We rent cleaning machines to the operators of yards, car parks and production halls, who can no longer staff the night shift.
We need a driverless dry floor sweeper that works alone and that site staff can look after.

1. Volume: 300 machines a year.
2. It clears a path at least 1.05 m wide, of everything from dust and sand to a 66 mm drinks can.
3. It holds 60 kg and at least 65 litres of litter. It empties itself unattended, onto a bay floor or into a flush pit.
4. It sweeps for 6 hours on a charge, from a 48 V supply, and draws no more than 2 kW while sweeping.
5. It travels at 7 km/h and climbs a 10 % ramp fully loaded.
6. It turns round in a 3 m aisle and passes gates 1.4 m wide with 1.7 m of headroom.
7. It goes on our tail lifts: at most 2.0 m long and 400 kg empty.
8. People walk on these sites. It must meet ISO 3691-4, find the 200 mm test body lying on the floor, and stop in time from full speed on wet concrete.
9. It stands outdoors in rain. Its outer panels must stay flat and fixed from −20 to 50 °C.
10. It raises no visible dust.
11. It charges at our existing docks, which have two contacts 80 mm apart, 1,160 mm above the floor.
12. Site staff change the filter without tools, and the worn sweeping parts from outside the machine.

The maker builds municipal and special vehicles. It has machining, press, sheet-metal, welding, paint and assembly shops, and regular suppliers of castings, forgings, extrusions, plastics by every common process, rubber, springs, wiring and electronics.

## Design

## What the brief means in newtons and metres

I size at the limits: 400 kg empty, 60 kg of litter and 26 kg of spray water, so about 490 kg.

- Ramp: 4,800 N × 10 % plus 2 % rolling drag = 580 N at the tyres.
- Energy: 6 h from a 7.7 kWh pack allows 1.28 kW on average.
- Stopping from 2.25 m/s, the drive's top speed: 0.2 s of reaction, then 1.6 m/s² on a wet floor. That is 0.45 + 1.58 = 2.03 m. With a tenth more, and 0.22 m for bumper lead and scanner error, the field is 2.5 m.

## Choosing a layout that turns in 3 m

| Question | Chosen | Alternative | Why it loses |
|---|---|---|---|
| Steering | One front wheel, ±90°, 870 mm ahead of the rear axle | Front steering to 40° | Its outer corner draws a 3.8 m circle; mine draws 2.6 m |
| Path width | 588 mm roller and two 500 mm side brushes | One 1.05 m roller | It makes the whole body over 1.05 m wide instead of 0.8 m, and takes about 1.2 kW at the same torque per length |
| Lifting litter | Roller throws it, fan only holds dust | Suction alone | 0.59 m × 0.066 m × 20 m/s × 2 kPa = 1.56 kW of air, before fan losses |
| Emptying | Rear hopper tips low | Pull-out bin | It needs a person |
| Side brush lift | Parallel links, 200 mm | Single arm | The brush's rear edge lies 64 mm behind the pivot and sinks as the front rises |

Three wheels tip sooner than four. The safety controller therefore limits turns to 1.5 m/s² sideways.

## Driving, holding and steering

Each rear wheel has an 800 W motor and a 20:1 reducer: 45 N m rated. Two of them on 130 mm radius give 690 N against the 580 N needed. The 6 N m motor brakes hold 2 × 6 × 20 / 0.13 = 1,850 N.

With 60 % of the weight at the rear, a wheel carries 1,440 N. It sits 46 mm from the inner bearing, and the bearings are 30 mm apart, so the outer 6206 takes 2.2 kN, far below its rating.

The front wheel turns on the spot at worst. Half the weight × 0.8 friction × 20 mm mean lever is about 38 N m. The 200 W motor on 80:1 gives 40 N m, and 120 N m at peak. Taper bearings carry the kingpin.

The rails are 40 × 40 × 2 tube. With the whole weight halfway between the axles, each sees 2,400 N × 870 / 4 = 522 N m, or about 150 MPa, against 235. That is at rest: bumps and fatigue at the welds have to be worked out before release.

## Getting a can from floor to hopper

The front seal bar passes 80 mm over the floor with a new roller and about 70 mm with a worn one. The flap below it is slotted into fingers. The roller's tips run at π × 0.25 × 500 / 60 = 6.5 m/s. Reaching the throat's top at 488 mm takes 3.1 m/s. The throat is 78 mm high.

The roller follows its wear from 250 to 200 mm. Its lift actuator has a slotted eye, so the roller can ride up over the floor. With its whole weight at the roller's axis and no help from the balance spring, a unit of about 27 kg would take 390 N at work and up to 840 N when raised, where the lever shrinks to 68 mm. The actuator is rated at 1,000 N.

Each side brush trails from an upright pin. A spring holds it out with 8 N m, just above the brush motor's 7. A knock of about 80 N starts to swing it in. As the spring stretches, it takes about 160 N to reach the full 41 mm, which brings its hard back inside the bumper's width; only bristles still stand out.

## Tipping 60 kg without a lift

The hopper holds 74 litres under an air baffle. It tips 60° about a low rear pivot, so its floor falls at 51°. Load and hopper need about 250 N m at the start. Two 2,000 N actuators on a 191 mm lever give 760 N m, and the lever is 227 mm at the end. Gas traction springs open the rear door with the hopper and give way if the door closes on a hand.

## Dust and people

Two nozzles wet the floor ahead, for 1 s in every 6. Air crosses the hopper, rises through a screen of 5 mm slots and then through a pleated filter, which a shaker cleans.

Safety scanners look at 160 mm in front and 96 mm behind, both under the top of the 200 mm body. The front one's head hangs below the bumper for this. Contact edge, two stop buttons and door switch go to the same controller.

## What 300 a year asks of each piece

| Family | Material | Process | What it asks of the shape |
|---|---|---|---|
| Frames | S235 tube and plate | Sawn, laser-cut, welded, powder-coated | Flat tabs, vents in closed tubes |
| Arm cores, bumper bar | S355 | Laser-cut; cores bent | Plain bends |
| Axles; wheel, roller and brush hubs | C45 | Turned, zinc-plated | Round forms, milled or broached keyways |
| Kingpin, welded pins and pivot hubs | S355 | Turned, welded in | A spigot or root for the plate's hole |
| Wheel and steering bearing housings | 6061-T6 | Turned | One flange, bores from both ends |
| Shells, skirts, roof | ABS, 3 mm | Vacuum-formed, routed | Large radii, bonded brackets |
| Arm covers, mast base | ABS | Injection-moulded | 1° draft on the walls |
| Hopper | Stainless 304, 1.5 mm | Folded, welded | Edges that weld from outside |
| Electronics box | 5052-H32, 4 mm | Folded, welded | Threads in the wall |
| Tank | HDPE | Rotationally moulded | 18 mm corners |
| Flaps, seals | Rubber, foam | Die-cut | Flat |

Three hundred sets a year is thin for the injection moulds. Whether the covers can bear their cost must be settled before the moulds are ordered.

A side skirt's farthest screw is 940 mm from its one round hole. At 0.3 % each way the skin moves 2.8 mm there, so the other five screws sit in slots. These run lengthwise only: the lowest screw, 238 mm under the round hole, needs 0.7 mm of play upright and has 0.25 mm, so the two low slots must become higher.

A side shell's one round hole is in its middle foot. The farthest foot is 770 mm away and moves 2.3 mm, so the outer feet and the eaves brackets have slots. In the heat the shell's front edge comes 1.5 mm forward and the nose's edge 0.5 mm back. A 1 mm seam wouldn't take that, so it is 2.5 mm wide, between the skirts too. The shell's top, 0.83 m above its screws, rises 2.5 mm into a 3.5 mm seam behind the roof's bands.

Motors, reducers, actuators, bearings, wheels, brushes, battery, filter, fan, pump, sensors and controls are bought.

## Wiring

Battery leads are 25 mm², wheel motor leads 2.5 mm². Leads to moving units are tied to the unit first and then hang in a free loop. Two contactors in series cut the 48 V drives. A hose runs from tank to pump, and one to each nozzle.

## Building and opening it

1. Weld the chassis with its roller chamber; fit wheel drives and steering head.
2. Fit the roller frame, brush heads, scanners, hopper, filter head, pump and bumper.
3. Bolt on the upper frame; slide in the battery; add tank and electronics box.
4. Fit tail and door, the rear arms' cores, roof, the front arms' cores, arm covers and mast head; then side shells with their skirts, front skirt, nose, and last the side brushes.

For the filter, open the right hatch and undo two knobs. A gas spring lifts the lid with its fan, and the filter slides out 0.8 m above the floor. For the roller, lower it, take off the left skirt and two knobs, and it slides out sideways with the bearing plate off. Each side brush hangs on one thumb screw.

## Verdict on each need

- 300 a year: processes suit it; not costed.
- Path 1.05 m: met, about 1.14 m with new brushes pressed 9 mm into the floor, and about 1.1 m with worn ones.
- Cans: to be tested. Front bar and throat clear 66 mm, but between roller and front bar a can must press into the bristles; from the roller's core to the bar there are 82 mm.
- 60 kg and 65 litres, self-emptying: the space under the baffle is 74 litres; how much of it the roller fills before litter blocks the air's way is to be tested. Up to the throat's foot it is only 49 litres, so the rest must pile up behind; if it doesn't, the hopper needs more room below the throat. The hopper can't reach a bin, and must creep forward off its heap.
- 6 h, 48 V, 2 kW: estimated at 1,150 W average and 2,000 W peak, so 6.9 of 7.7 kWh; to be tested, with no margin at the peak. A pack aged below 90 % of its capacity misses the 6 h, so it needs more capacity or the machine a lower draw.
- 7 km/h and 10 %: met, 8 km/h and 690 N.
- Aisle, gate, headroom: met by size, 2.6 m, 1.19 m and 1.54 m. The turn leaves 0.2 m to each wall, and the front field reaches 0.4 m even at 0.3 m/s, so a field for turning on the spot has to be laid out.
- Length: met, 1.77 m.
- 400 kg: to be weighed. The design figure is 320 kg, but a sum of the pieces points to about 355 kg without cables.
- ISO 3691-4 and wet stop: scan heights and the 2.5 m field fit; to be tested. Emptying: not met yet. While the hopper empties, the rear scanner leaves out 55° each side of astern, so only slow forward travel is allowed. Nobody who steps in there is seen while the hopper moves, so the door needs contact edges that stop the tippers. One on its foot isn't enough: until the door has swung 29°, its curved lower part leads, at first by 49 mm. How edges can cover that curve, and how their lead crosses the hinge beside the tipping hopper, has to be worked out. The hopper flap can't have one, because its foot hangs in the heap; it swings freely, and whether it gives way to a leg is to be tested.
- Rain: to be tested. Panels from −20 to 50 °C: not met yet. Side skirts and side shells have their slots and seams, but the skirts' two low slots lack height, the roof is held in round holes over 1,290 mm, the front skirt over 720 mm, and rear panel and door over 516 mm, where 0.3 % is 3.9, 2.2 and 1.5 mm. Slots alone don't free them: the roof's bands lie 0.1 mm off nose and shells, the front skirt's end screws sit on its round corners, and the door is bonded to the ribs that its hinge screws pass through. How each gets one fixed point, room to move and a matching seam has to be worked out.
- Dust: to be tested. At 0.4 l/min the water would last 65 minutes, so the controller pulses the pump, for 1 s in every 6. That is 0.4 / 6 = 0.07 l/min on average, or 24 of the 26 litres in 6 h. At 7 km/h it wets 2 m in every 12; if dust still shows, machine and side brushes must run slower while sweeping.
- Docks: the contacts match, at 1,160 mm and 80 mm apart; to be tested. Flat on the panel they would lie 18 mm behind the head of the rear stop button beside them, so a 30 mm POM spacer, milled from plate, brings them 12 mm past it. The rear sensor arms still stand out 56 mm further, so it must be checked that the docks fit into the 0.66 m between them.
- Service: met for filter, roller and side brushes; access to the screws of the rubber flaps is to be tested.

One supply risk remains. The wide lidar with a camera ring on the mast is specified as one unit, and I know of no stock part.

The model that follows doesn't yet have the contact edges on the door, or the room to grow for the side skirts' low screws, roof, front skirt, rear panel and door. Both hold up its release, as do the rails' open sums for bumps and fatigue.

design.py (build123d, millimetres) builds the pieces and their assembly, and ends with product, the parts list, where each made piece names the folder of its shop programs. Its other words: bodies: what moves as one, the first standing still; joins: how the copies of a body hold; joints: a tree, each at 0 in the pose drawn; stops: copies that meet at the end of a range; loops: pins that close a linkage; couples: gears, screws, belts and cables; rolls: how it runs on the floor; springs: their two ends; cables: drawn only; order: each copy with the way it comes from, and how far; show: about six seconds of the product at work; along: threaded on before the wire is fixed; bends: pressed aside as the other moves; carries: the load of its use; yearly: how many are made in a year; spec: the ratings, loads, sizes and flows of such a product; drives: what moves each axis; tools: tool points with their payload. Part 1 of 7:

FILE: design.py
"""Autonomous three-wheeled floor sweeper. x: to its left, y: rearward, z: up; the origin is on the floor under the rear axle."""
import contextlib
import functools
import math

from build123d import *


# ---------------------------------------------------------------- skin
WALL = 3  # formed ABS, after thinning
SEAM = 0.5  # each panel's share of a gap
SIDE_SEAM, TOP_SEAM = 2, 3  # wider shares, with room to grow: of side shells and side skirts at the front seam, and of the shells under the roof
TAPE, THICK_TAPE = 0.1, 0.2  # bond lines: to a flat piece, and between two formed skins
DRAFT, SHUT_OFF, SLIM_WALL = 1, 3, 2.4  # of the injection mouldings: draft, the lean of the steps in their parting, and wall
ROOT_R, MAST_ROOT_R = SLIM_WALL / 2, 1.5  # the inside corners of the brow housing and of the mast base
HALF_WIDTH, NOSE, TAIL, WAIST = 397, -1185, 402, 437
SIDE_R, NOSE_R, NOSE_START = 8000, 7400, 5.3  # the walls lean in along arcs; the nose starts at this angle
FRONT_CORNER, REAR_CORNER = 210, 100
FRONT_SEAM, REAR_SEAM, NOSE_TOP = -995, 312, 1075
SHELL_SWING, SHELL_DROP, NOSE_SWING, NOSE_PIVOT = 0.5, 52, 5, 1030  # the shells tuck up behind the roof's bands: each swings out at its foot, and comes down and away
ROOF_APEX, ROOF_R, CROWN_R, EAVES_R = (430, 1334), 9000, 2200, 32
RIM_AT, RIM_SLOPE = 1231, 5.9  # roof and shells meet on a plane behind the black band
DECK_SIZE, DECK_Y, DECK_TOP, DECK_DRAFT = (460, 570), 5, 1352, 20
DECK_SCREWS = [(x, y) for x in (-90, 90) for y in (-150, 225)]
SERVICE_Y, SERVICE, SERVICE_LAP, SERVICE_GAP, FOAM_TAPE = -584, (636, 444), 30, 2, (12, 3)  # a lid in the roof gives the fuses and boards, and passes the box's lid
BATTERY_GAP, BATTERY_LAP = (244, 995), 26  # width and top of the opening in the right shell that the battery slides out through
SEAM_STRIP, WING_ANGLE = (40, 2, 445, NOSE_PIVOT - 80), 55  # a strip behind the front seam: width, thickness, foot and top; a screw under each pad
TAIL_LAMP, TAIL_LAMP_Z, TAIL_LAMP_ANGLE = (24, 12, 120), 1010, 50  # behind the dark lens, round the rear corner
BAND_T, BAND_FRONT, BAND_RISE, BAND_HIGH = 2, (-1100, 1050), 10.2, 84
BAND_TOP, BAND_FOOT = [(-915, 1168), (-210, 1249), (322, 1279)], [(-901, 1086), (-240, 1189), (322, 1237)]
SKIRT_HIGH, SKIRT_LOW, TUCK_Z = 254, 108, 408
SKIRT_SCREWS = [(290, 408), (-948, 408), (-650, 408), (-335, 408), (-948, 279), (-180, 170)]
SKIRT_ANCHOR, SKIRT_GROWTH = SKIRT_SCREWS[2], 0.003  # one round hole locates a skirt; from -20 to 50 C its ABS moves by this share each way on the steel rail
SKIRT_SLOTS = [(point, round(2 * SKIRT_GROWTH * abs(point[0] - SKIRT_ANCHOR[0]))) for point in SKIRT_SCREWS if point != SKIRT_ANCHOR]  # place and run of the slots under the other heads
SCOOP, SCOOP_DEEP = [(-720, 150, 60), (-655, 280, 24), (-560, 280, 75), (-420, 0), (-720, 0)], 12
DISC_AT, DISC_R, RING_WIDE, RING_T, BOSS_R, BOSS_X = (-8, 421), 244, 20, 6, 278, 409
INSERT = [(440, 1230), (118, 1196, 90), (76, 960, 700), (78, 765, 170), (440, 566)]
LENS = [(440, 1180), (180, 1160, 60), (143, 960, 600), (148, 800, 130), (440, 660)]
LENS_PLUG, PLUG_HOLE = (230, 1040), 6  # a vent plug in each lens
LENS_DEPTH = 2 * (WALL + THICK_TAPE) + TAPE  # under the outside: behind shell and insert
HATCH_AT, HATCH_SIZE, HATCH_GAP = (-120, 938), (282, 326), 2
FILTER_HATCH_Y = -224  # a second hatch, on the right
WINDOW, SIDE_WINDOW, NOSE_WINDOW, NOSE_PORT, PORT_D = (56, 56), (-446, 628), 643, 575, 24
LAMP_AT, LAMP = (242, 303), (36, 28)
PAD_T, PAD_RIM, PAD_LOW, STRIP_LOW, STRIP_HALF = 8, 4.5, 352, 388, 170
PLATE_SIZE, PLATE_Z, PLATE_SCREWS = (204, 124), 324, [(x, z) for x in (-85, 85) for z in (290, 358)]
BROW_SIZE, BROW_Z, BROW_FACE, STEREO = (256, 68), 1118, -1116, (216, 44, 14)
DOOR_LOW, DOOR_TOP, DOOR_HINGES = 215, 885, (-240, 240)
DOOR_RIB, DOOR_FIELD = (60, 30, 3, 440), (390, 340)  # an aluminium angle and its length; the sunk field
DOCK_Z, DOCK_SCREWS, DOCK_SPACER, REAR_STOP_X = 1160, (-70, 70), 30, -170  # over the door, with a second stop button; the spacer brings the contacts 12 past its head
MAST_Y, MAST_D, MAST_FOOT, MAST_PCD = -254, 198, 1356, 112
LIDAR_H, CAP_H, TOP_LIDAR = 75, 46, (93, 58)
PUCK_AT, STOP_AT, FILLER_AT = (0, -880), (165, -885), (145, 222)
PANEL_HOLE = 22.3  # for 22 mm buttons and switches, IEC 60947-5-1

# sensor arms: the pod's place and the heading, then heights: underside and root; then the side outline's upper corners and its knee
ARMS = {
    "front": dict(pod=(432, -1130), heading=-45, under=1062, root=1160, knee=(-85, -163), back=-250, top=[(46, 1106), (-205, 1211, 150), (-250, 1221)], bolts=(-202, -224), across=(-36, 36), dowels=[(-213, -22), (-213, 22)], neck=46, pillar=55),
    "rear": dict(pod=(410, 455), heading=45, under=1208, root=1245, knee=(-58, -100), back=-150, top=[(46, 1256), (-150, 1292)], bolts=(-160, -196), across=(0,), dowels=[], neck=28, pillar=40),
}
ARM_TIP, ARM_HALF, ARM_TAPER, CORE_T = 46, 43, 6, 5
ARM_POST, ARM_SEAT, ROOF_NOTCH, NOTCH_W = -254, (-286, -190), (-231, -120), 108  # along a front arm
ARM_SEAL, COVER_TIE, COVER_PILLAR = (17, 1.5), (-213, 0), 40  # foam tape lies round each notch, and a screw draws the cover's edge down into it
TIE_BOSS = (ARMS["front"]["root"] + CORE_T + COVER_PILLAR, 1215)
POD_D, POD_H, DOME_D, POD_PCD = 80, 41, 68, 52
COVER_SCREWS, ARM_LAMP, ARM_CAMERA = [(-36, -33), (-36, 33)], (40, 9), (-56, 1240)
LAMP_PLAY = 0.3  # a lamp's slot is so much over its size, for the sealant
DOWEL_FIT, DOWEL_SLOT = 6.05, 7.5  # a front core has a hole for one dowel, and a slot so long for the other
CAMERA_SCOOP, CAMERA_SCOOP_DEEP = [(-16, -17, 14), (42, -22, 6), (14, 16, 22), (-16, 16, 14)], 1.5  # each side camera looks out of a drop-shaped hollow

# ---------------------------------------------------------------- frames
TUBE, TUBE_WALL, TUBE_R, PLATE = 40, 2, 3, 8
EDGE_BREAK = 0.3  # milled on the open edges of plates that are too large to tumble; it isn't drawn
TAPPED, SIDE_RAIL_T, PANEL_T = 6, 5, 3  # plates with M6 threads, the rail with M5, the control panel
RAIL_X, RAIL_Z, RAIL_Y, CROSS_Y = 282, 400, (-1120, 385), (-1100, -965, -775, -575)
RAIL_IN, RAIL_OUT, RAIL_LOW, RAIL_TOP = RAIL_X - TUBE / 2, RAIL_X + TUBE / 2, RAIL_Z - TUBE / 2, RAIL_Z + TUBE / 2
POST_X, POST_Y, POST_BOLTS = RAIL_OUT + TUBE / 2, (-390, 270), (-37, 37)  # the battery slides out ahead of the front posts
TOP_Z, TOP_FRONT, TOP_MIDDLE, HEAD_Z, STANDOFF_L = 1060, -950, -165, 1245, 104
TOP = TOP_Z + TUBE / 2
SIDE_RAIL_X, OUTRIGGER_Y, OUTRIGGER_HALF = HALF_WIDTH - WALL - 0.1 - SIDE_RAIL_T, -963, 11  # with room for a skin that forms thick
EAVES_BRACKETS, STRAP_Y, NOSE_BRACKETS, CHIN_BRACKETS, TAIL_BRACKETS, BRACKET_REACH = (-780, 55), 150, (-140, 140), (-105, 105), (-170, 170), 26
EAVES_PEG_X, CHIN_SEAT_T = 355, 12  # a shell's upper brackets rise onto pegs
SHELL_TABS, TAB_W, TAB_SCREW_Z = (-920, -490, 280), 40, RAIL_TOP + 9  # each side shell stands on its side rail, and is screwed to three lugs behind the skirt
SHELL_ANCHOR = SHELL_TABS[1]  # the round hole in the middle tab locates a shell, which grows like a skirt; the other tabs and the eaves brackets have slots
TAB_RUN, EAVES_RUN = [math.ceil(2 * SKIRT_GROWTH * max(abs(y - SHELL_ANCHOR) for y in places)) for places in (SHELL_TABS, EAVES_BRACKETS)]
NOSE_FLOOR, BUMPER_Z, BUMPER_FRONT, BUMPER_HALF, BUMPER_END, BUMPER_MOUNTS = 257, 214, -1260, 430, -1150, [(-155, -1125), (155, -1125), (0, -1040)]
BUMPER_T = 6
NOZZLES, PUMP_AT, SPEAKER_AT = [(-160, -1035), (160, -1035)], (0, -1122), (-100, -1058)  # the nozzles spray behind the front scanner's field
SCANNER, SCANNER_HEAD, SCANNER_SCREWS = (76, 70, 50), (54, 35), [(x, y) for x in (-30, 30) for y in (-27, 27)]  # safety laser scanners, hung head down
FRONT_SCANNER, REAR_SCANNER = (0, -1138, 182), (0, 155, 118)  # they scan 22 below their seats: at 160, under the bumper, and at 96, under the skirts
SCANNER_SEAT, SCANNER_SEAT_T = 48, 4  # half the width of the front one's stirrup, and the sheet that each stands on

# ---------------------------------------------------------------- wheels and steering
REAR_WHEEL, FRONT_WHEEL, TYRE_W, TRACK, KINGPIN_Y = 260, 220, 80, 680, -870
AXLE_Z, FRONT_AXLE_Z, DRIVE_FACE, TIE_AT = REAR_WHEEL / 2, FRONT_WHEEL / 2, 282, (88, 160)
HUB_L, HEAD_L, FLANGE_T, FLANGE_D, BOLT_CIRCLE, PILOT = 58, 120, 12, 124, 100, 70
PILOT_L = PLATE + 3.5  # a housing's pilot passes the plate and centres the reducer, 0.7 short of its recess's floor
BIG_BEARING, SMALL_BEARING, TAPER_BEARING = (30, 62, 16), (20, 47, 14), (30, 62, 17.25)  # 6206, 6204, 30206
HUB_SHOULDER, HEAD_SHOULDER = (20, 34), (38, 94)
DRIVE_END, DRIVE_KEY, HUB_KEY, HUB_AT = (22, -48), (6, 6, 28, -30), (8, 7, 25, 74), 60  # keys to DIN 6885: width, height, length, middle
FIT, BORE_FIT = 0.01, 0.02  # interference of a bearing: k6 on the shaft, N7 in the housing
WASHER_T, SEALING_T, CLAMP_T, LIMITER = 1.6, 1.5, 5, (10, 7)  # a limiter is a steel sleeve that keeps a screw from crushing plastic
FORK_IN, FORK_TOP, CROWN_T, GUARD_Z, GUARD_R = 52, 240, 12, 150, 140
FORK_SHIM = 2  # a pack on each side takes up what the welded fork is off
REDUCER_L, WHEEL_RATIO, STEER_RATIO = 94, 20, 80
DRIVE_MOTOR = dict(flange=80, pilot=70, circle=90, screw=6, shaft=19, key=6, length=152)  # 800 W, with brake and encoder
STEER_MOTOR = dict(flange=60, pilot=50, circle=70, screw=5, shaft=14, key=5, length=106)  # 200 W, with encoder

# ---------------------------------------------------------------- side brushes; heights along the brush's own axis
BRUSH_AT, BRUSH_LEAN, BRUSH_D, BRUSH_DISC, BRUSH_TOP = (345, -890, 13), 3, 500, 225, 118
GEARBOX, GEARBOX_Z, GEARBOX_PCD, BRUSH_PINS = (80, 75), 158, 94, 50
CARRIER_T, CARRIER_IN, CARRIER_FOOT, CARRIER_PINS = 6, -117, 138, (195, 250)
SWING_AT, SWING, SWING_STOP, SWING_HUB = (-45, -100), 22, -92, (36, 30, 40)  # a brush trails from an upright pin, and a knock swings it in by 41, to 14 inside the bumper
SWING_TAIL, SWING_TAIL_Z, SWING_ANCHOR = (-140, -110), GEARBOX_Z + 5, (30, 160)  # its spring's pins: on the swing plate, and y and z on the carrier
SWING_SPRING = dict(wire=3, outer=22, active_coils=30.25, free_length=129)  # loops crossed, 3.4 N/mm: 8 N m on the stop, over the brush motor's 7; it yields to 85 N at the brush
LINK_L, LINK_DROP, LINK_PULL, LINK_X = 200, 11.5, 115, BRUSH_AT[0] + CARRIER_IN - PLATE / 2 - 1
LINK_W, LINK_BOSS = 32, (20, 27.5)  # a boss with a bush at each end keeps the link from cocking
LIFT_PIN_Z, TIP_PIN_Z, SHORT_ACTUATOR, LONG_ACTUATOR = 545, 490, 221, 365  # pin to pin when drawn in
FLOAT = 30  # a lift actuator hangs in a slot this long: it can only pull, and the brush rides up over the floor and what lies on it
BRUSH_STROKE, BRUSH_WORK, BRUSH_WEAR = 44, 5, 24  # the brush rises 77, works 9 into the floor, and sinks to 42 as it wears
ROLLER_STROKE, ROLLER_WORK, ROLLER_GIVE, TIP_STROKE = 60, 42.3, 1, 246  # a new roller lays a stripe of 40, and the rest follows it from 250 down to 200; 60 degrees of tip
EYE_W, EYE_PLAY, PIN_COLLARS = 18, 0.5, {"Plain pin": 0, "Short pin": 10.5, "Hopper pin": 18.5, "Long pin": 45.5}  # the actuators' eyes sit on welded pins

# ---------------------------------------------------------------- roller, drawn at work and placed raised
ROLLER_D, ROLLER_HALF, ROLLER_AT, ROLLER_PIVOT, ROLLER_UP = 250, 294, (-400, 125), (-618, 160), 21
CHAMBER_X, ARM_X, ARM_T, ROLLER_PULL, ROLLER_TAB = 296, 304, 6, (-490, 286), -535
BELT_PITCH, BELT_TEETH, PULLEY_TEETH, BELT_C, BELT_SLOPE = 5, 155, (16, 96), 239, 41  # HTD 5M
ROLLER_MOTOR_AT = (ROLLER_AT[0] - BELT_C * math.cos(math.radians(BELT_SLOPE)), ROLLER_AT[1] + BELT_C * math.sin(math.radians(BELT_SLOPE)))
ROLLER_MOTOR_PCD = 70
GUARD_POSTS, GUARD_GAP = [(-505, 216), (-332, 200), (-305, 150)], 35
ARM_HUB, ARM_PIN = (40, 30, 30), 18  # diameter, spigot and length of the arms' hubs; where a fitted screw pins each to the shaft
ARM_BORE = 20.25  # the shaft passes both hubs of the welded frame, and carries no torque
SPRING = dict(wire=3, outer=22, active_coils=52, free_length=200)  # 2 N/mm, 150 N at work: it carries the idler arm, and leaves 95 N on the bristles
ROLLER_TWIST = 30  # the rows form a V, which carries the litter in to the chute
GUARD_EDGE = 9  # the gap between the belt guard and the arm, too narrow for a finger
SEAL_BARS = {"front": ((-532, 116), 0), "rear": ((-272, 100), 15)}  # upper inner edge, and lean; a 66 mm can passes under the front one
BAR_H, BAR_T, FLAP_T, FLAP_GAP, FLAP_SCREWS = 36, 5, 3, 2, (-270, -90, 90, 270)
FLAP_DROP, FLAP_SLOTS = 10, {"front": 12, "rear": 38, "side": 36}  # the flaps are set up in their slots as the roller wears
SIDE_FLAP_AT, SIDE_FLAP_HALF, SIDE_STRIP_T, ARM_FOOT = (-403, 86), 155, 4, 52  # a side flap laps both cross flaps; lowered, its screws lie under the skirt's edge; raised, its front corner still shows there
SIDE_FLAP_PITCH = {"idler": (-100, 100), "drive": (-145, 145)}  # on the idler plate; ahead of and behind the belt guard
SIDE_FLAP_SCREWS = {end: [(SIDE_FLAP_AT[0] + y, SIDE_FLAP_AT[1]) for y in pitch] for end, pitch in SIDE_FLAP_PITCH.items()}
LAP_T, LAP_H, LAP_LIP = 2, 68, (48, 83)  # above the rear flap's screws: a plate whose lip wipes the bulkhead, and leads what misses the throat back to the roller
HOOD_LIP, HOOD_LIP_Z = 75, 175  # a lip hangs so far from screws at this height in the hood, and lies on the front flap's strip
IDLER_R, IDLER_GATE, IDLER_PLAY = ROLLER_D / 2 + 3, 232, 0.3  # with the left skirt off and two knobs out, the idler plate comes away and the lowered roller slides out sideways
BRIDGE_Z, BRIDGE_HALF = 180, 137
IDLER_KNOBS = [(ROLLER_AT[0] + end * BRIDGE_HALF, BRIDGE_Z) for end in (-1, 1)]
HOOD, BULKHEAD_Y = [(-538, 128), (-538, 225), (-470, 345), (-245, 345)], -245
HOOD_SLOPE = (Vector(HOOD[2]) - Vector(HOOD[1])).normalized()
CHUTE = [tuple(Vector(HOOD[2]) + HOOD_SLOPE * s)[:2] for s in (-15, 135)] + [(BULKHEAD_Y, 490)]  # it runs on in line with the hood, and curves over to the top of the throat
CHUTE_R = 100
THROAT, AIR_PORT, PORT_HALF = (410, 488), (505, 575), 222
FUNNEL_SLOPE, FUNNEL_KNEE = 60, 595  # the walls under the filter; the bulkhead leans back from this height

# ---------------------------------------------------------------- hopper, filter, water and electrics
HOPPER = [(-235, 590), (-235, 240), (-200, 195), (352, 280), (352, 570)]  # 97 litres, 74 under the baffle; tipped, its floor falls at 51 degrees to an outlet with no sill or shoulder
HOPPER_HALF, HOPPER_WALL, HOPPER_R, OUTLET_TOP, HOPPER_LIP = 243, 1.5, 20, 515, 18
BAFFLE_Z, SCREEN_SLOT, SCREEN_PITCH, SCREEN_ROWS = 496, (90, 5), 12, (190, 290)  # the air crosses the hopper under a baffle, and rises through a screen in its far end at 3 m/s
PIVOT_SHIM = 8  # the cheeks pass the rails with 9.5 a side, and a pack of shims at each pivot centres them
HOPPER_PIVOT, HOPPER_PULL, HOPPER_TAB, FLAP_PIVOT = (330, 250), (190, 455), -175, (332, 550)
FLAP_STOP, FLAP_PRELOAD = (261, 308, 660), 2  # with the hopper down, each tail of the flap presses so far into a buffer here
FLAP_PLATE, SEAL_W = 3, 10
DOOR_LINK = ((205, 520), (381, 660))  # two gas traction springs from the hopper push the door open as it tips, and draw it shut
DOOR_GIVE, DOOR_PULL = 80, 100  # each gives so far, from so many newtons: the door closes on a hand with under 100 N
DOOR_SWITCH, SWITCH_PITCH, SWITCH_T = (368, 338), 44, 14  # on the right hanger, near the door's free edge
GASKET, GASKET_SHUT, FILTER_GASKET, FILTER_GASKET_SHUT = 6, 4, 8, 5  # foam, free and squeezed; under the filter's 300 N, lid and mounts give 0.5 and leave 31 %
LITTER, WATER = 60, 26  # kg, with hopper and tank full
CHEEK_BOLTS = [(150, 290), (300, 335), (275, 490), (150, 400)]
SHELF_Z, SHELF, FILTER_Y, FILTER, FILTER_POSTS = 780, (544, 290), -240, (440, 230, 60), [(x, y) for x in (-195, 195) for y in (-80, 80)]
FILTER_PIN_OFF = 3.4  # the filter drops in between six pins, whose middles stand so far off its frame
FILTER_PINS = [(x, end * (FILTER[1] / 2 + FILTER_PIN_OFF)) for x in (-150, 150) for end in (-1, 1)] + [(end * (FILTER[0] / 2 + FILTER_PIN_OFF), 0) for end in (-1, 1)]
LID, LID_T, LID_FOOT_T, LID_TOE, LID_KNOBS = (474, 268, 123), 2, 3, -270, [(-257, y) for y in (-60, 60)]
LID_HINGE, LID_OPEN = (255, 30), 12  # behind the right hatch: two knobs free the lid, a gas spring lifts it with fan, clamp and shaker, and the filter comes out sideways
LID_STRUT, STRUT_D = ((-40, 30), (-173, 105)), 15  # the gas spring's pins on shelf and lid
FAN_AT, FAN_INLET, SHAKER_AT, SHAKER_LEAD = (70, -15), 110, (140, 0), (195, 0)
TANK, TANK_Y, TANK_Z, TANK_WALL, TANK_OUTLET = (584, 316, 170), 200, 932, 4, (-250, 960)
BATTERY, BATTERY_Y, BATTERY_BOLTS = (450, 220, 380), -675, [(-240, y) for y in (-60, 60)]  # its left flange slides under a keeper
BOX, BOX_Y, BOX_Z, BOX_T, BOX_MOUNTS = (560, 420, 140), -840, 872, 4, [(x, y) for x in (-256, 256) for y in (-100, 100)]
ENTRY_AT = [(-140, 1), (140, 1), (140, -1)]  # x, and the wall: two cable entries at the back, one in front
ENTRY_Z, ENTRY_HOLES, ENTRY_SCREWS = 88, [(x, z) for z in (-10, 10) for x in range(-110, 111, 20)], [(-126, 0), (126, 0)]
VENT, VENT_HOLE, VENT_SCREWS = 92, 86, [(x, y) for x in (-41.25, 41.25) for y in (-41.25, 41.25)]  # 92 mm fan pattern
VENT_AT, FAN_DEEP, OUTLET_DEEP = (150, 62), 30, 8  # 60 m3/h across the box carry off 200 W at a rise of 10 K; the fan and its mat are on the right, behind the battery cover
BOARD, BOARD_HOLES, BOARD_LIFT = (100, 84, 1.6), [(x, y) for x in (-45, 45) for y in (-37, 37)], 10
BOARDS = {"Distribution board": (-110, -50), "Controller board": (0, -50)}
SOCKETS = {  # where each lead is plugged in
    "Distribution board": {"12 V in": (-30, 0), "computer": (30, 30), "switch": (30, 10), "router": (30, -10), "receiver": (30, -30)},
    "Controller board": {"24 V in": (-30, 30), "left tail lamp": (-10, 30), "right tail lamp": (10, 30), "left head lamp": (20, 30), "right head lamp": (30, 30),
                         "front left lamp": (40, 20), "front right lamp": (40, 10), "rear left lamp": (40, 0), "rear right lamp": (40, -10),
                         "computer": (-30, -30), "drivers": (-20, -30), "battery": (-10, -30), "right range": (10, -30), "front range": (20, -30), "left range": (30, -30)},
}
MODULES = {  # width, depth, height, cooling fins, and places on the box's floor
    "Servo driver": (76, 84, 42, True, [(-220, 150), (-110, 150), (110, 150), (220, 150)]),
    "Fuse block": (76, 84, 34, False, [(0, 150)]),
    "Contactor": (52, 52, 62, False, [(-110, 23), (0, 23), (0, 77)]),
    "Precharge relay": (52, 36, 30, False, [(-110, 80)]),
    "Safety relay": (46, 80, 56, False, [(110, 50)]),
    "Converter 24 V": (76, 76, 34, True, [(-220, 50)]),
    "Branch fuses": (20, 76, 40, False, [(-159, 65)]),
    "Converter 12 V": (70, 74, 32, True, [(-220, -50)]),
    "Brush driver": (72, 76, 32, True, [(220, 50)]),
    "Actuator driver": (74, 80, 28, True, [(110, -50)]),
    "Fan driver": (64, 70, 30, True, [(220, -50)]),
    "Computer": (176, 84, 56, True, [(-165, -150)]),
    "Ethernet switch": (76, 80, 32, False, [(0, -150)]),
    "Router": (72, 76, 26, False, [(110, -150)]),
    "Satellite receiver": (60, 66, 26, False, [(220, -150)]),
}
CONTROLS = {"Main switch": (-180, 970), "Reset button": (-120, 970), "Battery gauge": (-60, 970), "Charge socket": (-65, 860), "Tip switch": (-15, 860)}
LATCH_AT, HATCH_HINGE, HATCH_SWING = (-8, 938), (-298, -14), 66
HINGE_HALF, HINGE_T, HINGE_PIVOT = 70, 2, (5.5, 2.5)  # half the width between a hatch hinge's ears, its sheet, and the shoulder of its two screws
FLAP_SWING, HATCH_OPEN = 87.6, 100


# ---------------------------------------------------------------- drawing aids
X, Y, Z = Vector(1, 0, 0), Vector(0, 1, 0), Vector(0, 0, 1)
ON = (Align.CENTER, Align.CENTER, Align.MIN)
UNDER = (Align.CENTER, Align.CENTER, Align.MAX)
CLEAR = {3: 3.4, 4: 4.5, 5: 5.5, 6: 6.6, 8: 9, 10: 11}  # clearance holes; a tapped hole is drawn at its thread's size
PITCH = {3: 0.5, 4: 0.7, 5: 0.8, 6: 1, 8: 1.25, 10: 1.5, 22: 1.5, 30: 1.5}


def sin(angle):
    return math.sin(math.radians(angle))


def cos(angle):
    return math.cos(math.radians(angle))


def tan(angle):
    return math.tan(math.radians(angle))


def ring_of(diameter, count, start=0, centre=(0, 0)):
    """Points on a pitch circle."""
    return [(centre[0] + diameter / 2 * cos(start + 360 * k / count), centre[1] + diameter / 2 * sin(start + 360 * k / count)) for k in range(count)]


MAST_SCREWS = ring_of(MAST_PCD, 3, 90, (0, MAST_Y))


def outline(*corners):
    """A flat shape through corners (u, v), or (u, v, radius) where they are rounded."""
    points, turns = [Vector(*c[:2]) for c in corners], []
    for k, point in enumerate(points):
        back, on = (points[k - 1] - point).normalized(), (points[(k + 1) % len(points)] - point).normalized()
        half, radius = back.get_angle(on) / 2, corners[k][2] if len(corners[k]) > 2 else 0
        reach, bulge = radius / tan(half), radius / sin(half) - radius
        turns.append([point + back * reach, point + (back + on).normalized() * bulge, point + on * reach] if radius else [point])
    with BuildSketch() as sketch:
        with BuildLine():
            for k, turn in enumerate(turns):
                Line(turns[k - 1][-1], turn[0])
                if len(turn) > 1:
                    ThreePointArc(*turn)
        make_face()
    return sketch.sketch


def mirrored(*corners):
    """The corners of an outline that is alike on both sides of u = 0, from those of its right half."""
    return [*corners, *[(-c[0], *c[1:]) for c in reversed(corners)]]


def grown(shape, amount):
    with BuildSketch() as sketch:
        add(shape)
        offset(amount=amount)
    return sketch.sketch


def holes(diameter, points, plane=Plane.XY, depth=None):
    """Holes in the part being built, square to the plane: right through, or so deep below it."""
    with Locations(*[plane * Pos(*p) for p in points]):
        Cylinder(diameter / 2, depth or 4000, align=UNDER if depth else Align.CENTER, mode=Mode.SUBTRACT)


def block(x, y, z, mode=Mode.ADD):
    """A box between pairs of coordinates, in the part being built."""
    with Locations((sum(x) / 2, sum(y) / 2, sum(z) / 2)):
        Box(abs(x[1] - x[0]), abs(y[1] - y[0]), abs(z[1] - z[0]), mode=mode)


def boss(diameter, z, at=(0, 0), mode=Mode.ADD):
    """An upright cylinder between two heights, in the part being built."""
    with Locations((*at, min(z))):
        Cylinder(diameter / 2, abs(z[1] - z[0]), align=ON, mode=mode)


def turned(*corners):
    """A solid of revolution about z through corners (diameter, z), or (diameter, z, chamfer)."""
    with BuildPart() as part:
        with BuildSketch(Plane.XZ) as section:
            Polygon(*[(c[0] / 2, c[1]) for c in corners], align=None)
            for d, z, size in [c for c in corners if len(c) > 2]:
                chamfer(section.vertices().sort_by_distance((d / 2, z, 0))[0], size)
        revolve(axis=Axis.Z)
    return part.part


def folded(points, thickness, radius):
    """The section of bent sheet whose right-hand face runs through the points (u, v), or (u, v, radius); radius is inside the bends."""
    ways = [(Vector(b[:2]) - Vector(a[:2])).normalized() for a, b in zip(points, points[1:])]
    lefts = [Vector(-w.Y, w.X) for w in ways]
    near, far = [], []
    for k, (u, v, *own) in enumerate(points):
        before, after, inside = lefts[max(k - 1, 0)], lefts[min(k, len(ways) - 1)], own[0] if own else radius
        q = Vector(u, v) + (before + after) * (thickness / (1 + before.dot(after)))
        radii = [] if k in (0, len(ways)) else [inside + thickness, inside][:: 1 if before.cross(after).Z > 0 else -1]
        near.append((u, v, *radii[:1]))
        far.append((q.X, q.Y, *radii[1:]))
    return outline(*near, *reversed(far))


def other_hand(piece):
    with BuildPart() as part:
        add(piece)
        mirror(about=Plane.YZ, mode=Mode.REPLACE)
    return part.part


# ---------------------------------------------------------------- the body's form; depth is measured in from the outer skin
RIM = Plane(origin=(0, 0, RIM_AT), x_dir=X, z_dir=(0, -sin(RIM_SLOPE), cos(RIM_SLOPE)))
NOSE_CENTRE = (NOSE + NOSE_R * cos(NOSE_START), WAIST - NOSE_R * sin(NOSE_START))


def side_x(z, depth=0):
    return HALF_WIDTH - SIDE_R + math.sqrt((SIDE_R - depth) ** 2 - (z - WAIST) ** 2)


def side_lean(z):
    return math.degrees(math.asin((z - WAIST) / SIDE_R))


def nose_y(z, depth=0):
    return NOSE_CENTRE[0] - math.sqrt((NOSE_R - depth) ** 2 - (z - NOSE_CENTRE[1]) ** 2)


def nose_lean(z):
    return math.degrees(math.asin((z - NOSE_CENTRE[1]) / NOSE_R))


def rim_z(y):
    return RIM_AT + y * tan(RIM_SLOPE)


def facing(point, way, x_dir=None):
    return Location(Plane(origin=point, x_dir=x_dir, z_dir=way))


def on_side(side, y, z, depth):
    lean = side_lean(z)
    return facing((side * side_x(z, depth), y, z), (side * cos(lean), 0, sin(lean)), side * Y)


def on_nose(z, depth):
    return facing((0, nose_y(z, depth), z), (0, -cos(nose_lean(z)), sin(nose_lean(z))), X)


def roof_plane(x, y):
    """The plane that touches the roof above this point."""
    across = math.asin(x / CROWN_R)
    reach = ROOF_R - CROWN_R * (1 - math.cos(across))
    along = math.asin((y - ROOF_APEX[0]) / reach)
    normal = Vector(math.sin(across), math.cos(across) * math.sin(along), math.cos(across) * math.cos(along))
    return Plane(origin=(x, y, ROOF_APEX[1] - ROOF_R + reach * math.cos(along)), x_dir=Y.cross(normal), z_dir=normal)


@functools.cache
def hull(depth, low=400, tail_lean=0):
    """The body above the skirt, as a solid."""
    high = 1400
    with BuildPart() as body:
        with BuildSketch(Plane.XZ):
            with Locations((0, (low + high) / 2)):
                Rectangle(1000, high - low)
            for side in (1, -1):
                with Locations((side * (HALF_WIDTH - SIDE_R), WAIST)):
                    Circle(SIDE_R - depth, mode=Mode.INTERSECT)
        extrude(amount=1400, both=True)
        with BuildSketch(Plane.YZ):
            tail = [(TAIL - depth - (z - rim_z(TAIL)) * tan(tail_lean), z) for z in (low - 10, high + 10)]
            Polygon((-1400, low - 10), *tail, (-1400, high + 10), align=None)
            with Locations(NOSE_CENTRE):
                Circle(NOSE_R - depth, mode=Mode.INTERSECT)
        extrude(amount=600, both=True, mode=Mode.INTERSECT)
        for end, radius in ((-1, FRONT_CORNER), (1, REAR_CORNER)):
            fillet([e for e in body.edges() if abs((e @ 1).Z - (e @ 0).Z) > 100 and end * e.center().Y > 0], radius - depth)
    return body.part


@functools.cache
def skirt_hull(depth):
    """The body below the waist: upright, with its tail tucked under."""
    with BuildPart() as tail:
        with BuildSketch(Plane.YZ):
            with Locations((0, TUCK_Z)):
                Circle(TAIL - depth)
                Rectangle(TAIL + 20, TAIL + 20, align=(Align.MIN, Align.MAX), mode=Mode.INTERSECT)
                Rectangle(TAIL - depth, WAIST + 30 - TUCK_Z, align=(Align.MIN, Align.MIN))
        extrude(amount=HALF_WIDTH - depth, both=True)
        fillet([e for e in tail.edges() if abs(e.center().X) > 1 and e.center().Y > 1 and e.center().Z < WAIST + 29], REAR_CORNER - depth)
    with BuildPart() as body:
        corner = FRONT_CORNER - depth
        extrude(Plane.XY.offset(60) * outline(*mirrored((HALF_WIDTH - depth, NOSE + depth, corner), (HALF_WIDTH - depth, 0))), amount=WAIST - 30)
        add(tail.part)
    return body.part


def disc_boss(depth):
    """The low cone under the side disc."""
    slope = (BOSS_R - DISC_R - 6) / (BOSS_X - HALF_WIDTH)
    top = DISC_R + 6 + depth * (slope - math.hypot(1, slope))
    with BuildPart() as cone:
        with Locations(Plane.YZ.offset(BOSS_X - depth) * Pos(*DISC_AT) * Rot(0, 0, 60)):
            Cone(top + 24 * slope, top, 24, align=UNDER)
        fillet(cone.faces().sort_by(Axis.X)[-1].edges(), 24 - depth)
    return cone.part


@functools.cache
def side_form(depth):
    with BuildPart() as form:
        add(hull(depth, 100))
        add(disc_boss(depth))
        fillet(form.faces().filter_by(GeomType.CYLINDER).sort_by(Axis.X)[-1].inner_wires()[0].edges(), 20 + depth)
    return form.part


@functools.cache
def skirt_form(depth):
    with BuildPart() as form:
        add(skirt_hull(depth))
        add(disc_boss(depth))
        scoop = Plane.YZ.offset(HALF_WIDTH + 3) * grown(outline(*SCOOP), 3 + depth * math.sqrt(2))
        extrude(scoop, amount=SCOOP_DEEP + 3 + depth, dir=-X, taper=45, mode=Mode.SUBTRACT)
        for x, radius in ((HALF_WIDTH - depth, 8 - depth), (HALF_WIDTH - SCOOP_DEEP - depth, 5 + depth)):
            fillet([e for e in form.edges() if abs(e.center().X - x) < 0.01 and -760 < e.center().Y < -400 and 61 < e.center().Z < 300], radius)
    return form.part


@functools.cache
def door_form(depth):
    with BuildPart() as lower:
        add(skirt_hull(depth))
        block((-500, 500), (100, 500), (100, WAIST), Mode.INTERSECT)
    with BuildPart() as form:
        add(hull(depth, WAIST))
        add(lower.part)
        with BuildSketch(Plane.XZ.offset(-TAIL - 3)):  # a sunk field stiffens the door
            with Locations((0, 640)):
                RectangleRounded(*[size + 2 * depth * math.sqrt(2) for size in DOOR_FIELD], 50 + depth * math.sqrt(2))
        extrude(amount=13 + depth, taper=45, mode=Mode.SUBTRACT)
        for y, radius in ((TAIL - depth, 9 - depth), (TAIL - 10 - depth, 6 + depth)):
            fillet([e for e in form.edges() if abs(e.center().Y - y) < 0.01 and abs(e.center().X) < 240 and abs(e.center().Z - 640) < 180], radius)
    return form.part


@functools.cache
def crown_form(depth):
    with BuildSketch() as section:
        with Locations((0, ROOF_R - CROWN_R)):
            Circle(CROWN_R - depth)
        with Locations((0, ROOF_R)):
            Rectangle(900, 800, mode=Mode.INTERSECT)
    with BuildPart() as crown:
        loft([Pos(0, ROOF_APEX[0], ROOF_APEX[1] - ROOF_R) * Rot(90 + 2 * k, 0, 0) * section.sketch for k in range(7)])
        add(hull(depth, 1060, 8), mode=Mode.INTERSECT)  # the tail leans in for draft
        fillet(crown.faces().sort_by(Axis.Z)[-1].edges(), EAVES_R - depth)
    return crown.part


@functools.cache
def roof_form(depth):
    with BuildPart() as deck:
        inset = depth / cos(DECK_DRAFT)
        with BuildSketch(Plane.XY.offset(1285)):
            with Locations((0, DECK_Y)):
                RectangleRounded(DECK_SIZE[0] - 2 * inset, DECK_SIZE[1] - 2 * inset, 70 - inset)
        extrude(amount=DECK_TOP - depth - 1285, taper=DECK_DRAFT)
        fillet(deck.faces().sort_by(Axis.Z)[-1].edges(), 12 - depth)
    with BuildPart() as form:
        add(crown_form(depth))
        add(deck.part)
        fillet(max(form.faces(), key=lambda f: f.area * (f.center().Z > 1200)).inner_wires()[0].edges(), 8 + depth)
    return form.part


def panel(form, depth, thickness, trim, plane, reach):
    """A skin of the form, trimmed to an outline that is drawn on the plane and reaches out from it."""
    with BuildPart() as skin:
        add(form(depth))
        extrude(plane * trim, amount=reach, dir=plane.z_dir, mode=Mode.INTERSECT)
        add(form(depth + thickness), mode=Mode.SUBTRACT)
    return skin.part


# ---------------------------------------------------------------- skin panels
SIDE_PLANE = Plane.YZ.offset(REAR_SEAM + SEAM)
FRONT_PLANE = Plane.XZ.offset(SEAM - FRONT_SEAM)
INSERT_LEAN = 3.3
INSERT_PLANE = Plane(Pos(REAR_SEAM, 0, INSERT[-1][1]) * Rot(0, -INSERT_LEAN, 0) * Pos(0, 0, -INSERT[-1][1]) * Location(Plane.YZ))
REAR_PLANE = Plane(origin=(0, 200, 0), x_dir=-X, z_dir=Y)
ARM_SLOT = ARMS["rear"]["root"] - 4  # the shells' corners stop under the rear arms


def side_shell_trim(side):
    low, front, eased = WAIST + SEAM, FRONT_SEAM + SIDE_SEAM, FRONT_SEAM + 4
    with BuildSketch() as trim:
        add(outline((front, low), (430, low), (430, ARM_SLOT), (326, ARM_SLOT, 6), (326, rim_z(326) - TOP_SEAM), (eased, rim_z(eased) - TOP_SEAM), (eased, NOSE_TOP), (front, NOSE_PIVOT + 5)))
        add(outline(*INSERT), mode=Mode.SUBTRACT)
        with Locations(SIDE_WINDOW):
            RectangleRounded(*WINDOW, 6, mode=Mode.SUBTRACT)
        with Locations((HATCH_AT[0] if side > 0 else FILTER_HATCH_Y, HATCH_AT[1])):
            RectangleRounded(HATCH_SIZE[0] + 2 * HATCH_GAP, HATCH_SIZE[1] + 2 * HATCH_GAP, 14 + HATCH_GAP, mode=Mode.SUBTRACT)
        if side < 0:
            with Locations((BATTERY_Y, BATTERY_GAP[1])):
                RectangleRounded(BATTERY_GAP[0], BATTERY_GAP[1] - 300, 14, align=(Align.CENTER, Align.MAX), mode=Mode.SUBTRACT)
    return trim.sketch


def make_left_shell(side=1):
    return panel(side_form, 0, WALL, side_shell_trim(side), SIDE_PLANE, 120)


BATTERY_SCREWS = [(BATTERY_Y + end * (BATTERY_GAP[0] + BATTERY_LAP) / 2, z) for end in (-1, 1) for z in (470, 640, 810, 980)]
BATTERY_MIDDLE = (WAIST + 2 + BATTERY_GAP[1] + BATTERY_LAP) / 2
BATTERY_FACE = Plane(on_side(-1, BATTERY_Y, BATTERY_MIDDLE, 0)).offset(-30)


def make_right_shell():  # with the battery's opening and the filter's hatch
    with BuildPart() as shell:
        add(other_hand(make_left_shell(-1)))
        for point in BATTERY_SCREWS:
            holes(SERVICE_NUT_HOLE, [(0, 0)], Plane(on_side(-1, *point, 0)).offset(2), 8)
    return shell.part


def battery_cover_trim():
    with BuildSketch() as trim:
        RectangleRounded(BATTERY_GAP[0] + 2 * BATTERY_LAP, BATTERY_GAP[1] + BATTERY_LAP - WAIST - 2, 14)
    return trim.sketch


def make_battery_cover():
    with BuildPart() as cover:
        add(panel(hull, -SERVICE_GAP - WALL, WALL, battery_cover_trim(), BATTERY_FACE, 40))
        for point in BATTERY_SCREWS:
            holes(CLEAR[5], [(0, 0)], Plane(on_side(-1, *point, 0)).offset(8), 8)
    return cover.part


def make_left_seam_strip():
    wide, thick, low, high = SEAM_STRIP
    edge = outline(*[(FRONT_SEAM + y * wide / 2, z) for y, z in ((-1, low), (1, low), (1, high), (-1, high))])
    return panel(hull, WALL + TAPE, thick, edge, SIDE_PLANE.offset(-20), 140)


def make_right_seam_strip():
    return other_hand(make_left_seam_strip())


def nose_trim():
    with BuildSketch() as trim:
        with Locations((0, WAIST + SEAM)):
            Rectangle(900, NOSE_TOP - WAIST - SEAM, align=(Align.CENTER, Align.MIN))
        with Locations((0, NOSE_WINDOW)):
            RectangleRounded(*WINDOW, 6, mode=Mode.SUBTRACT)
        with Locations((0, NOSE_PORT)):
            Circle(PORT_D / 2, mode=Mode.SUBTRACT)
    return trim.sketch


def make_nose_shell():
    return panel(hull, 0, WALL, nose_trim(), FRONT_PLANE, 220)


def side_skirt_trim():
    top = WAIST - SEAM
    return outline((FRONT_SEAM + SIDE_SEAM, top), (FRONT_SEAM + SIDE_SEAM, SKIRT_HIGH), (-612, SKIRT_HIGH, 55), (-524, SKIRT_LOW, 8), (430, SKIRT_LOW), (430, top))


def make_left_skirt():
    with BuildPart() as skirt:
        add(panel(skirt_form, 0, WALL, side_skirt_trim(), SIDE_PLANE, 120))
        holes(CLEAR[5], [SKIRT_ANCHOR], Plane.YZ)
        with BuildSketch(Plane.YZ.offset(HALF_WIDTH)):
            for point, run in SKIRT_SLOTS:
                with Locations(point):
                    SlotCenterToCenter(run, CLEAR[5])
        extrude(amount=2 * WALL, both=True, mode=Mode.SUBTRACT)
    return skirt.part


def make_right_skirt():
    return other_hand(make_left_skirt())


def front_skirt_trim():
    with BuildSketch() as trim:
        with Locations((0, SKIRT_HIGH)):
            Rectangle(900, WAIST - SEAM - SKIRT_HIGH, align=(Align.CENTER, Align.MIN))
        with Locations(LAMP_AT, (-LAMP_AT[0], LAMP_AT[1])):
            RectangleRounded(*LAMP, 10, mode=Mode.SUBTRACT)
    return trim.sketch


def wing_place(side, depth=0, z=RAIL_TOP - PLATE / 2):
    """Where the front skirt is screwed to an outrigger, under the corner pad."""
    way = Vector(side * sin(WING_ANGLE), -cos(WING_ANGLE), 0)
    return facing(Vector(side * (HALF_WIDTH - FRONT_CORNER), NOSE + FRONT_CORNER, z) + way * (FRONT_CORNER - depth), way)


def make_front_skirt():
    with BuildPart() as skirt:
        add(panel(skirt_hull, 0, WALL, front_skirt_trim(), FRONT_PLANE, 220))
        holes(CLEAR[4], PLATE_SCREWS, Plane.XZ)
        for side in (1, -1):
            holes(CLEAR[4], [(0, 0)], Plane(wing_place(side, -2)), 8)
    return skirt.part


def hinge_screws(z):
    return [(x + dx, z) for x in DOOR_HINGES for dx in (-18, 18)]


def rear_panel_trim():
    half, top = REAR_SEAM - SEAM, rim_z(TAIL - 8) - 1
    with BuildSketch() as trim:
        add(outline(*mirrored((half, DOOR_TOP + 1), (half, ARM_SLOT), (278, ARM_SLOT, 6), (278, top))))
        with Locations((0, DOCK_Z)):
            Circle(15, mode=Mode.SUBTRACT)
    return trim.sketch


def make_rear_panel():
    with BuildPart() as shell:
        add(panel(hull, 0, WALL, rear_panel_trim(), REAR_PLANE, 220))
        holes(CLEAR[6], hinge_screws(DOOR_TOP + 18) + [(x, DOCK_Z) for x in DOCK_SCREWS], Plane.XZ)
        holes(PANEL_HOLE, [(REAR_STOP_X, DOCK_Z)], Plane.XZ)
    return shell.part


def make_rear_door():
    with BuildPart() as door:
        add(panel(door_form, 0, WALL, outline(*mirrored((REAR_SEAM - 2, DOOR_LOW), (REAR_SEAM - 2, DOOR_TOP - 1))), REAR_PLANE, 220))
        holes(CLEAR[6], hinge_screws(DOOR_TOP - 18), Plane.XZ)
    return door.part


def arm_place(end, side=1):
    arm = ARMS[end]
    return Pos(side * arm["pod"][0], arm["pod"][1], 0) * Rot(0, 0, 90 - side * (90 - arm["heading"]))


MAST_HOLE, FILLER_HOLE, PUCK_HOLE = 140, 38, 16


SERVICE_SCREWS = [(x, SERVICE_Y + y) for x, y in mirrored((306, 0), (300, 204), (300, -204))] + [(0, SERVICE_Y + y) for y in (-210, 210)]
SERVICE_NUT_HOLE, SERVICE_FACE = 8, Plane(origin=roof_plane(0, SERVICE_Y).origin, x_dir=X, z_dir=RIM.z_dir).offset(-40)


def service_outline(inset=0):
    with BuildSketch() as edge:
        RectangleRounded(SERVICE[0] - 2 * inset, SERVICE[1] - 2 * inset, 30 if inset else 20)
    return edge.sketch


def make_service_lid():
    with BuildPart() as lid:
        add(panel(crown_form, -SERVICE_GAP - WALL, WALL, service_outline(), SERVICE_FACE, 60))
        for point in SERVICE_SCREWS:
            holes(CLEAR[5], [(0, 0)], roof_plane(*point).offset(8), 10)
    return lid.part


def make_service_seal():
    wide, thick = FOAM_TAPE
    return panel(crown_form, -SERVICE_GAP, thick, service_outline(SERVICE_LAP - wide) - service_outline(SERVICE_LAP), SERVICE_FACE, 60)


def roof_notch(margin=0):
    with BuildSketch() as notch:
        with Locations((sum(ROOF_NOTCH) / 2, 0)):
            RectangleRounded(ROOF_NOTCH[1] - ROOF_NOTCH[0] + 2 * margin, NOTCH_W + 2 * margin, 8)
    return notch.sketch


def make_left_arm_seal():
    wide, thick = ARM_SEAL
    return panel(crown_form, -thick, thick, arm_place("front") * (roof_notch(wide) - roof_notch()), Plane.XY.offset(ARMS["front"]["root"] + CORE_T), 100)


def make_right_arm_seal():
    return other_hand(make_left_arm_seal())


def roof_trim():
    """Seen from above: the service opening, the holes for mast and filler, and notches under the front arms' covers."""
    with BuildSketch() as trim:
        Rectangle(900, 2600)
        with Locations((0, SERVICE_Y)):
            add(service_outline(SERVICE_LAP + 1), mode=Mode.SUBTRACT)
        for side in (1, -1):
            with Locations(arm_place("front", side)):
                add(roof_notch(), mode=Mode.SUBTRACT)
        for point, diameter in (((0, MAST_Y), MAST_HOLE), (FILLER_AT, FILLER_HOLE)):
            with Locations(point):
                Circle(diameter / 2, mode=Mode.SUBTRACT)
    return trim.sketch


def make_roof():
    with BuildPart() as roof:
        add(panel(roof_form, 0, WALL, roof_trim(), Plane.XY.offset(1070), 300))
        split(bisect_by=RIM.offset(SEAM), keep=Keep.TOP)
        holes(CLEAR[6], DECK_SCREWS)
        holes(PANEL_HOLE, [(0, 0)], roof_plane(*STOP_AT).offset(5), 15)
        holes(PUCK_HOLE + 0.5, [(0, 0)], roof_plane(*PUCK_AT).offset(5), 15)
        for point in SERVICE_SCREWS:
            holes(SERVICE_NUT_HOLE, [(0, 0)], roof_plane(*point).offset(5), 15)
    return roof.part


HATCH_FACE = Plane(on_side(1, *HATCH_AT, 0)).offset(-30)


def hatch_trim():
    with BuildSketch() as trim:
        RectangleRounded(*HATCH_SIZE, 14)
    return trim.sketch


def make_hatch():
    return panel(hull, 0, WALL, hatch_trim(), HATCH_FACE, 40)


def insert_trim():
    with BuildSketch() as trim:
        add(grown(outline(*INSERT), 9))
        add(outline(*LENS), mode=Mode.SUBTRACT)
        with Locations((0, 900)):
            Rectangle(840, 900, mode=Mode.INTERSECT)
    return trim.sketch


def lens_trim():
    (rear, top), front, low = LENS[0], LENS[2][0] - 12, LENS[-1][1]
    return outline((rear, top + 10), (front, top + 10), (front, low), (rear, low))


def make_left_insert():
    with BuildPart() as insert:
        add(panel(hull, WALL + THICK_TAPE, WALL, insert_trim(), INSERT_PLANE, 120))
        split(bisect_by=SIDE_PLANE)
    return insert.part


def make_right_insert():
    return other_hand(make_left_insert())


def make_left_lens():
    with BuildPart() as lens:
        add(panel(hull, LENS_DEPTH, WALL, lens_trim(), SIDE_PLANE, 120))
        holes(PLUG_HOLE, [(0, 0)], Plane(on_side(1, *LENS_PLUG, LENS_DEPTH)).offset(2), 8)
    return lens.part


def make_right_lens():
    return other_hand(make_left_lens())

BAND_PLANE = Plane(origin=(0, *BAND_FRONT), x_dir=X, z_dir=(0, -cos(BAND_RISE), -sin(BAND_RISE))).offset(-201)


def band_trim(margin=0):
    return outline(*mirrored((450, -margin), (450, BAND_HIGH + margin)))


def make_front_band():
    with BuildPart() as band:
        add(panel(hull, -BAND_T - TAPE, BAND_T, band_trim(), BAND_PLANE, 250))
        holes(12, [(0, BROW_Z - 16)], Plane.XZ)
    return band.part


BAND_TOUCH = 1185  # the flat side band lies on the wall at this height


def make_side_band():
    """Drawn flat: u along the body, v up the wall from BAND_TOUCH."""
    top, foot = ([(y, (z - BAND_TOUCH) / cos(side_lean(BAND_TOUCH))) for y, z in edge] for edge in (BAND_TOP, BAND_FOOT))
    with BuildPart() as band:
        with BuildSketch():
            with BuildLine():
                ThreePointArc(*top)
                ThreePointArc(*foot)
                Line(top[0], foot[0])
                Line(top[2], foot[2])
            make_face()
        extrude(amount=BAND_T / 2, both=True)
    return band.part


def make_rear_band():
    with BuildPart() as band:
        Box(540, BAND_TOP[2][1] - BAND_FOOT[2][1], BAND_T, align=ON)
    return band.part


def make_disc_ring():
    with BuildPart() as ring:
        Cylinder(DISC_R, RING_T, align=ON)
        holes(2 * (DISC_R - RING_WIDE - 12), [(0, 0)])
    return ring.part


DISC_CROWN = 4000


def disc_form(depth):
    """A shallow dome; its rim bears on z = 0."""
    rise = DISC_CROWN - WALL - math.sqrt((DISC_CROWN - WALL) ** 2 - (DISC_R - RING_WIDE) ** 2)
    with BuildPart() as dome:
        with BuildSketch(Plane.XZ):
            with Locations((0, rise + WALL - DISC_CROWN)):
                Circle(DISC_CROWN - depth)
            with Locations((0, -20)):
                Rectangle(DISC_R * 1.6, 60, align=(Align.MIN, Align.MIN), mode=Mode.INTERSECT)
        revolve(axis=Axis.Z)
    return dome.part


def disc_trim():
    with BuildSketch() as trim:
        Circle(DISC_R - RING_WIDE)
    return trim.sketch


def make_side_disc():
    return panel(disc_form, 0, WALL, disc_trim(), Plane.XY.offset(-5), 40)


PAD_CENTRE = Vector(HALF_WIDTH - FRONT_CORNER, NOSE + FRONT_CORNER)
PAD_PLANE = Plane(origin=PAD_CENTRE, x_dir=(1, 1, 0), z_dir=(1, -1, 0))


def pad_face(start):
    with BuildSketch() as face:
        add(outline((start, WAIST), (start, STRIP_LOW), (-146, STRIP_LOW, 25), (-104, PAD_LOW, 25), (46, PAD_LOW), (46, WAIST)))
        with Locations((46, (WAIST + PAD_LOW) / 2)):
            Circle((WAIST - PAD_LOW) / 2)
    return face.sketch


def pad_room():
    return panel(skirt_hull, -PAD_T / 2, PAD_T, grown(pad_face(-158), -PAD_RIM), PAD_PLANE, 260)


def make_left_pad():
    with BuildPart() as pad:
        add(panel(skirt_hull, -PAD_T, PAD_T - TAPE, pad_face(-200), PAD_PLANE, 260))
        block((STRIP_HALF + 0.2, 500), (-1300, -900), (300, 500), Mode.INTERSECT)
        proud = lambda p: math.hypot(max(p.X - PAD_CENTRE.X, 0), p.Y - PAD_CENTRE.Y) - FRONT_CORNER
        fillet([e for e in pad.edges() if proud(e @ 0.5) > PAD_T - 0.1 and abs((e @ 0).X - (e @ 1).X) > 0.1], 5)
        add(pad_room(), mode=Mode.SUBTRACT)
    return pad.part


def make_right_pad():
    return other_hand(make_left_pad())


def strip_room():
    with BuildPart() as room:
        with BuildSketch(Plane.XZ.offset(-NOSE)):
            with Locations((0, (STRIP_LOW + WAIST) / 2)):
                RectangleRounded(2 * (STRIP_HALF - PAD_RIM), WAIST - STRIP_LOW - 2 * PAD_RIM, 4)
        extrude(amount=PAD_T / 2, taper=3 * DRAFT)
    return room.part


def make_nose_strip():
    with BuildPart() as strip:
        block((-STRIP_HALF, STRIP_HALF), (NOSE - PAD_T, NOSE - TAPE), (STRIP_LOW, WAIST))
        fillet(strip.faces().sort_by(Axis.Y)[0].edges().filter_by(Axis.X), 5)
        add(strip_room(), mode=Mode.SUBTRACT)
    return strip.part


def make_front_plate(thickness=2):
    with BuildPart() as plate:
        with BuildSketch():
            RectangleRounded(*PLATE_SIZE, 4)
        extrude(amount=thickness)
        holes(CLEAR[4], [(x, z - PLATE_Z) for x, z in PLATE_SCREWS])
    return plate.part


def make_plate_spacer():
    return make_front_plate(8)


def make_dock_spacer():
    """The leads pass through its middle."""
    with BuildPart() as spacer:
        slab(180, 56, 10, (0, DOCK_SPACER))
        holes(30, [(0, 0)])
        holes(CLEAR[6], [(x, 0) for x in DOCK_SCREWS])
    return spacer.part


def brow_prism(size, radius, start, end, taper):
    """A rounded block between two depths behind the brow's face."""
    with BuildPart() as prism:
        with BuildSketch(Plane.XZ.offset(-BROW_FACE - start)):
            with Locations((0, BROW_Z)):
                RectangleRounded(*size, radius)
        extrude(amount=start - end, taper=taper)
    return prism.part


def brow_seat(wall=0):
    with BuildPart() as seat:
        add(brow_prism([size + 0.4 + 2 * wall for size in STEREO[:2]], 14.2 + wall, STEREO[2] + 1 + wall, -1, -DRAFT))
        fillet(seat.faces().sort_by(Axis.Y)[-1].edges(), ROOT_R + wall)
    return seat.part
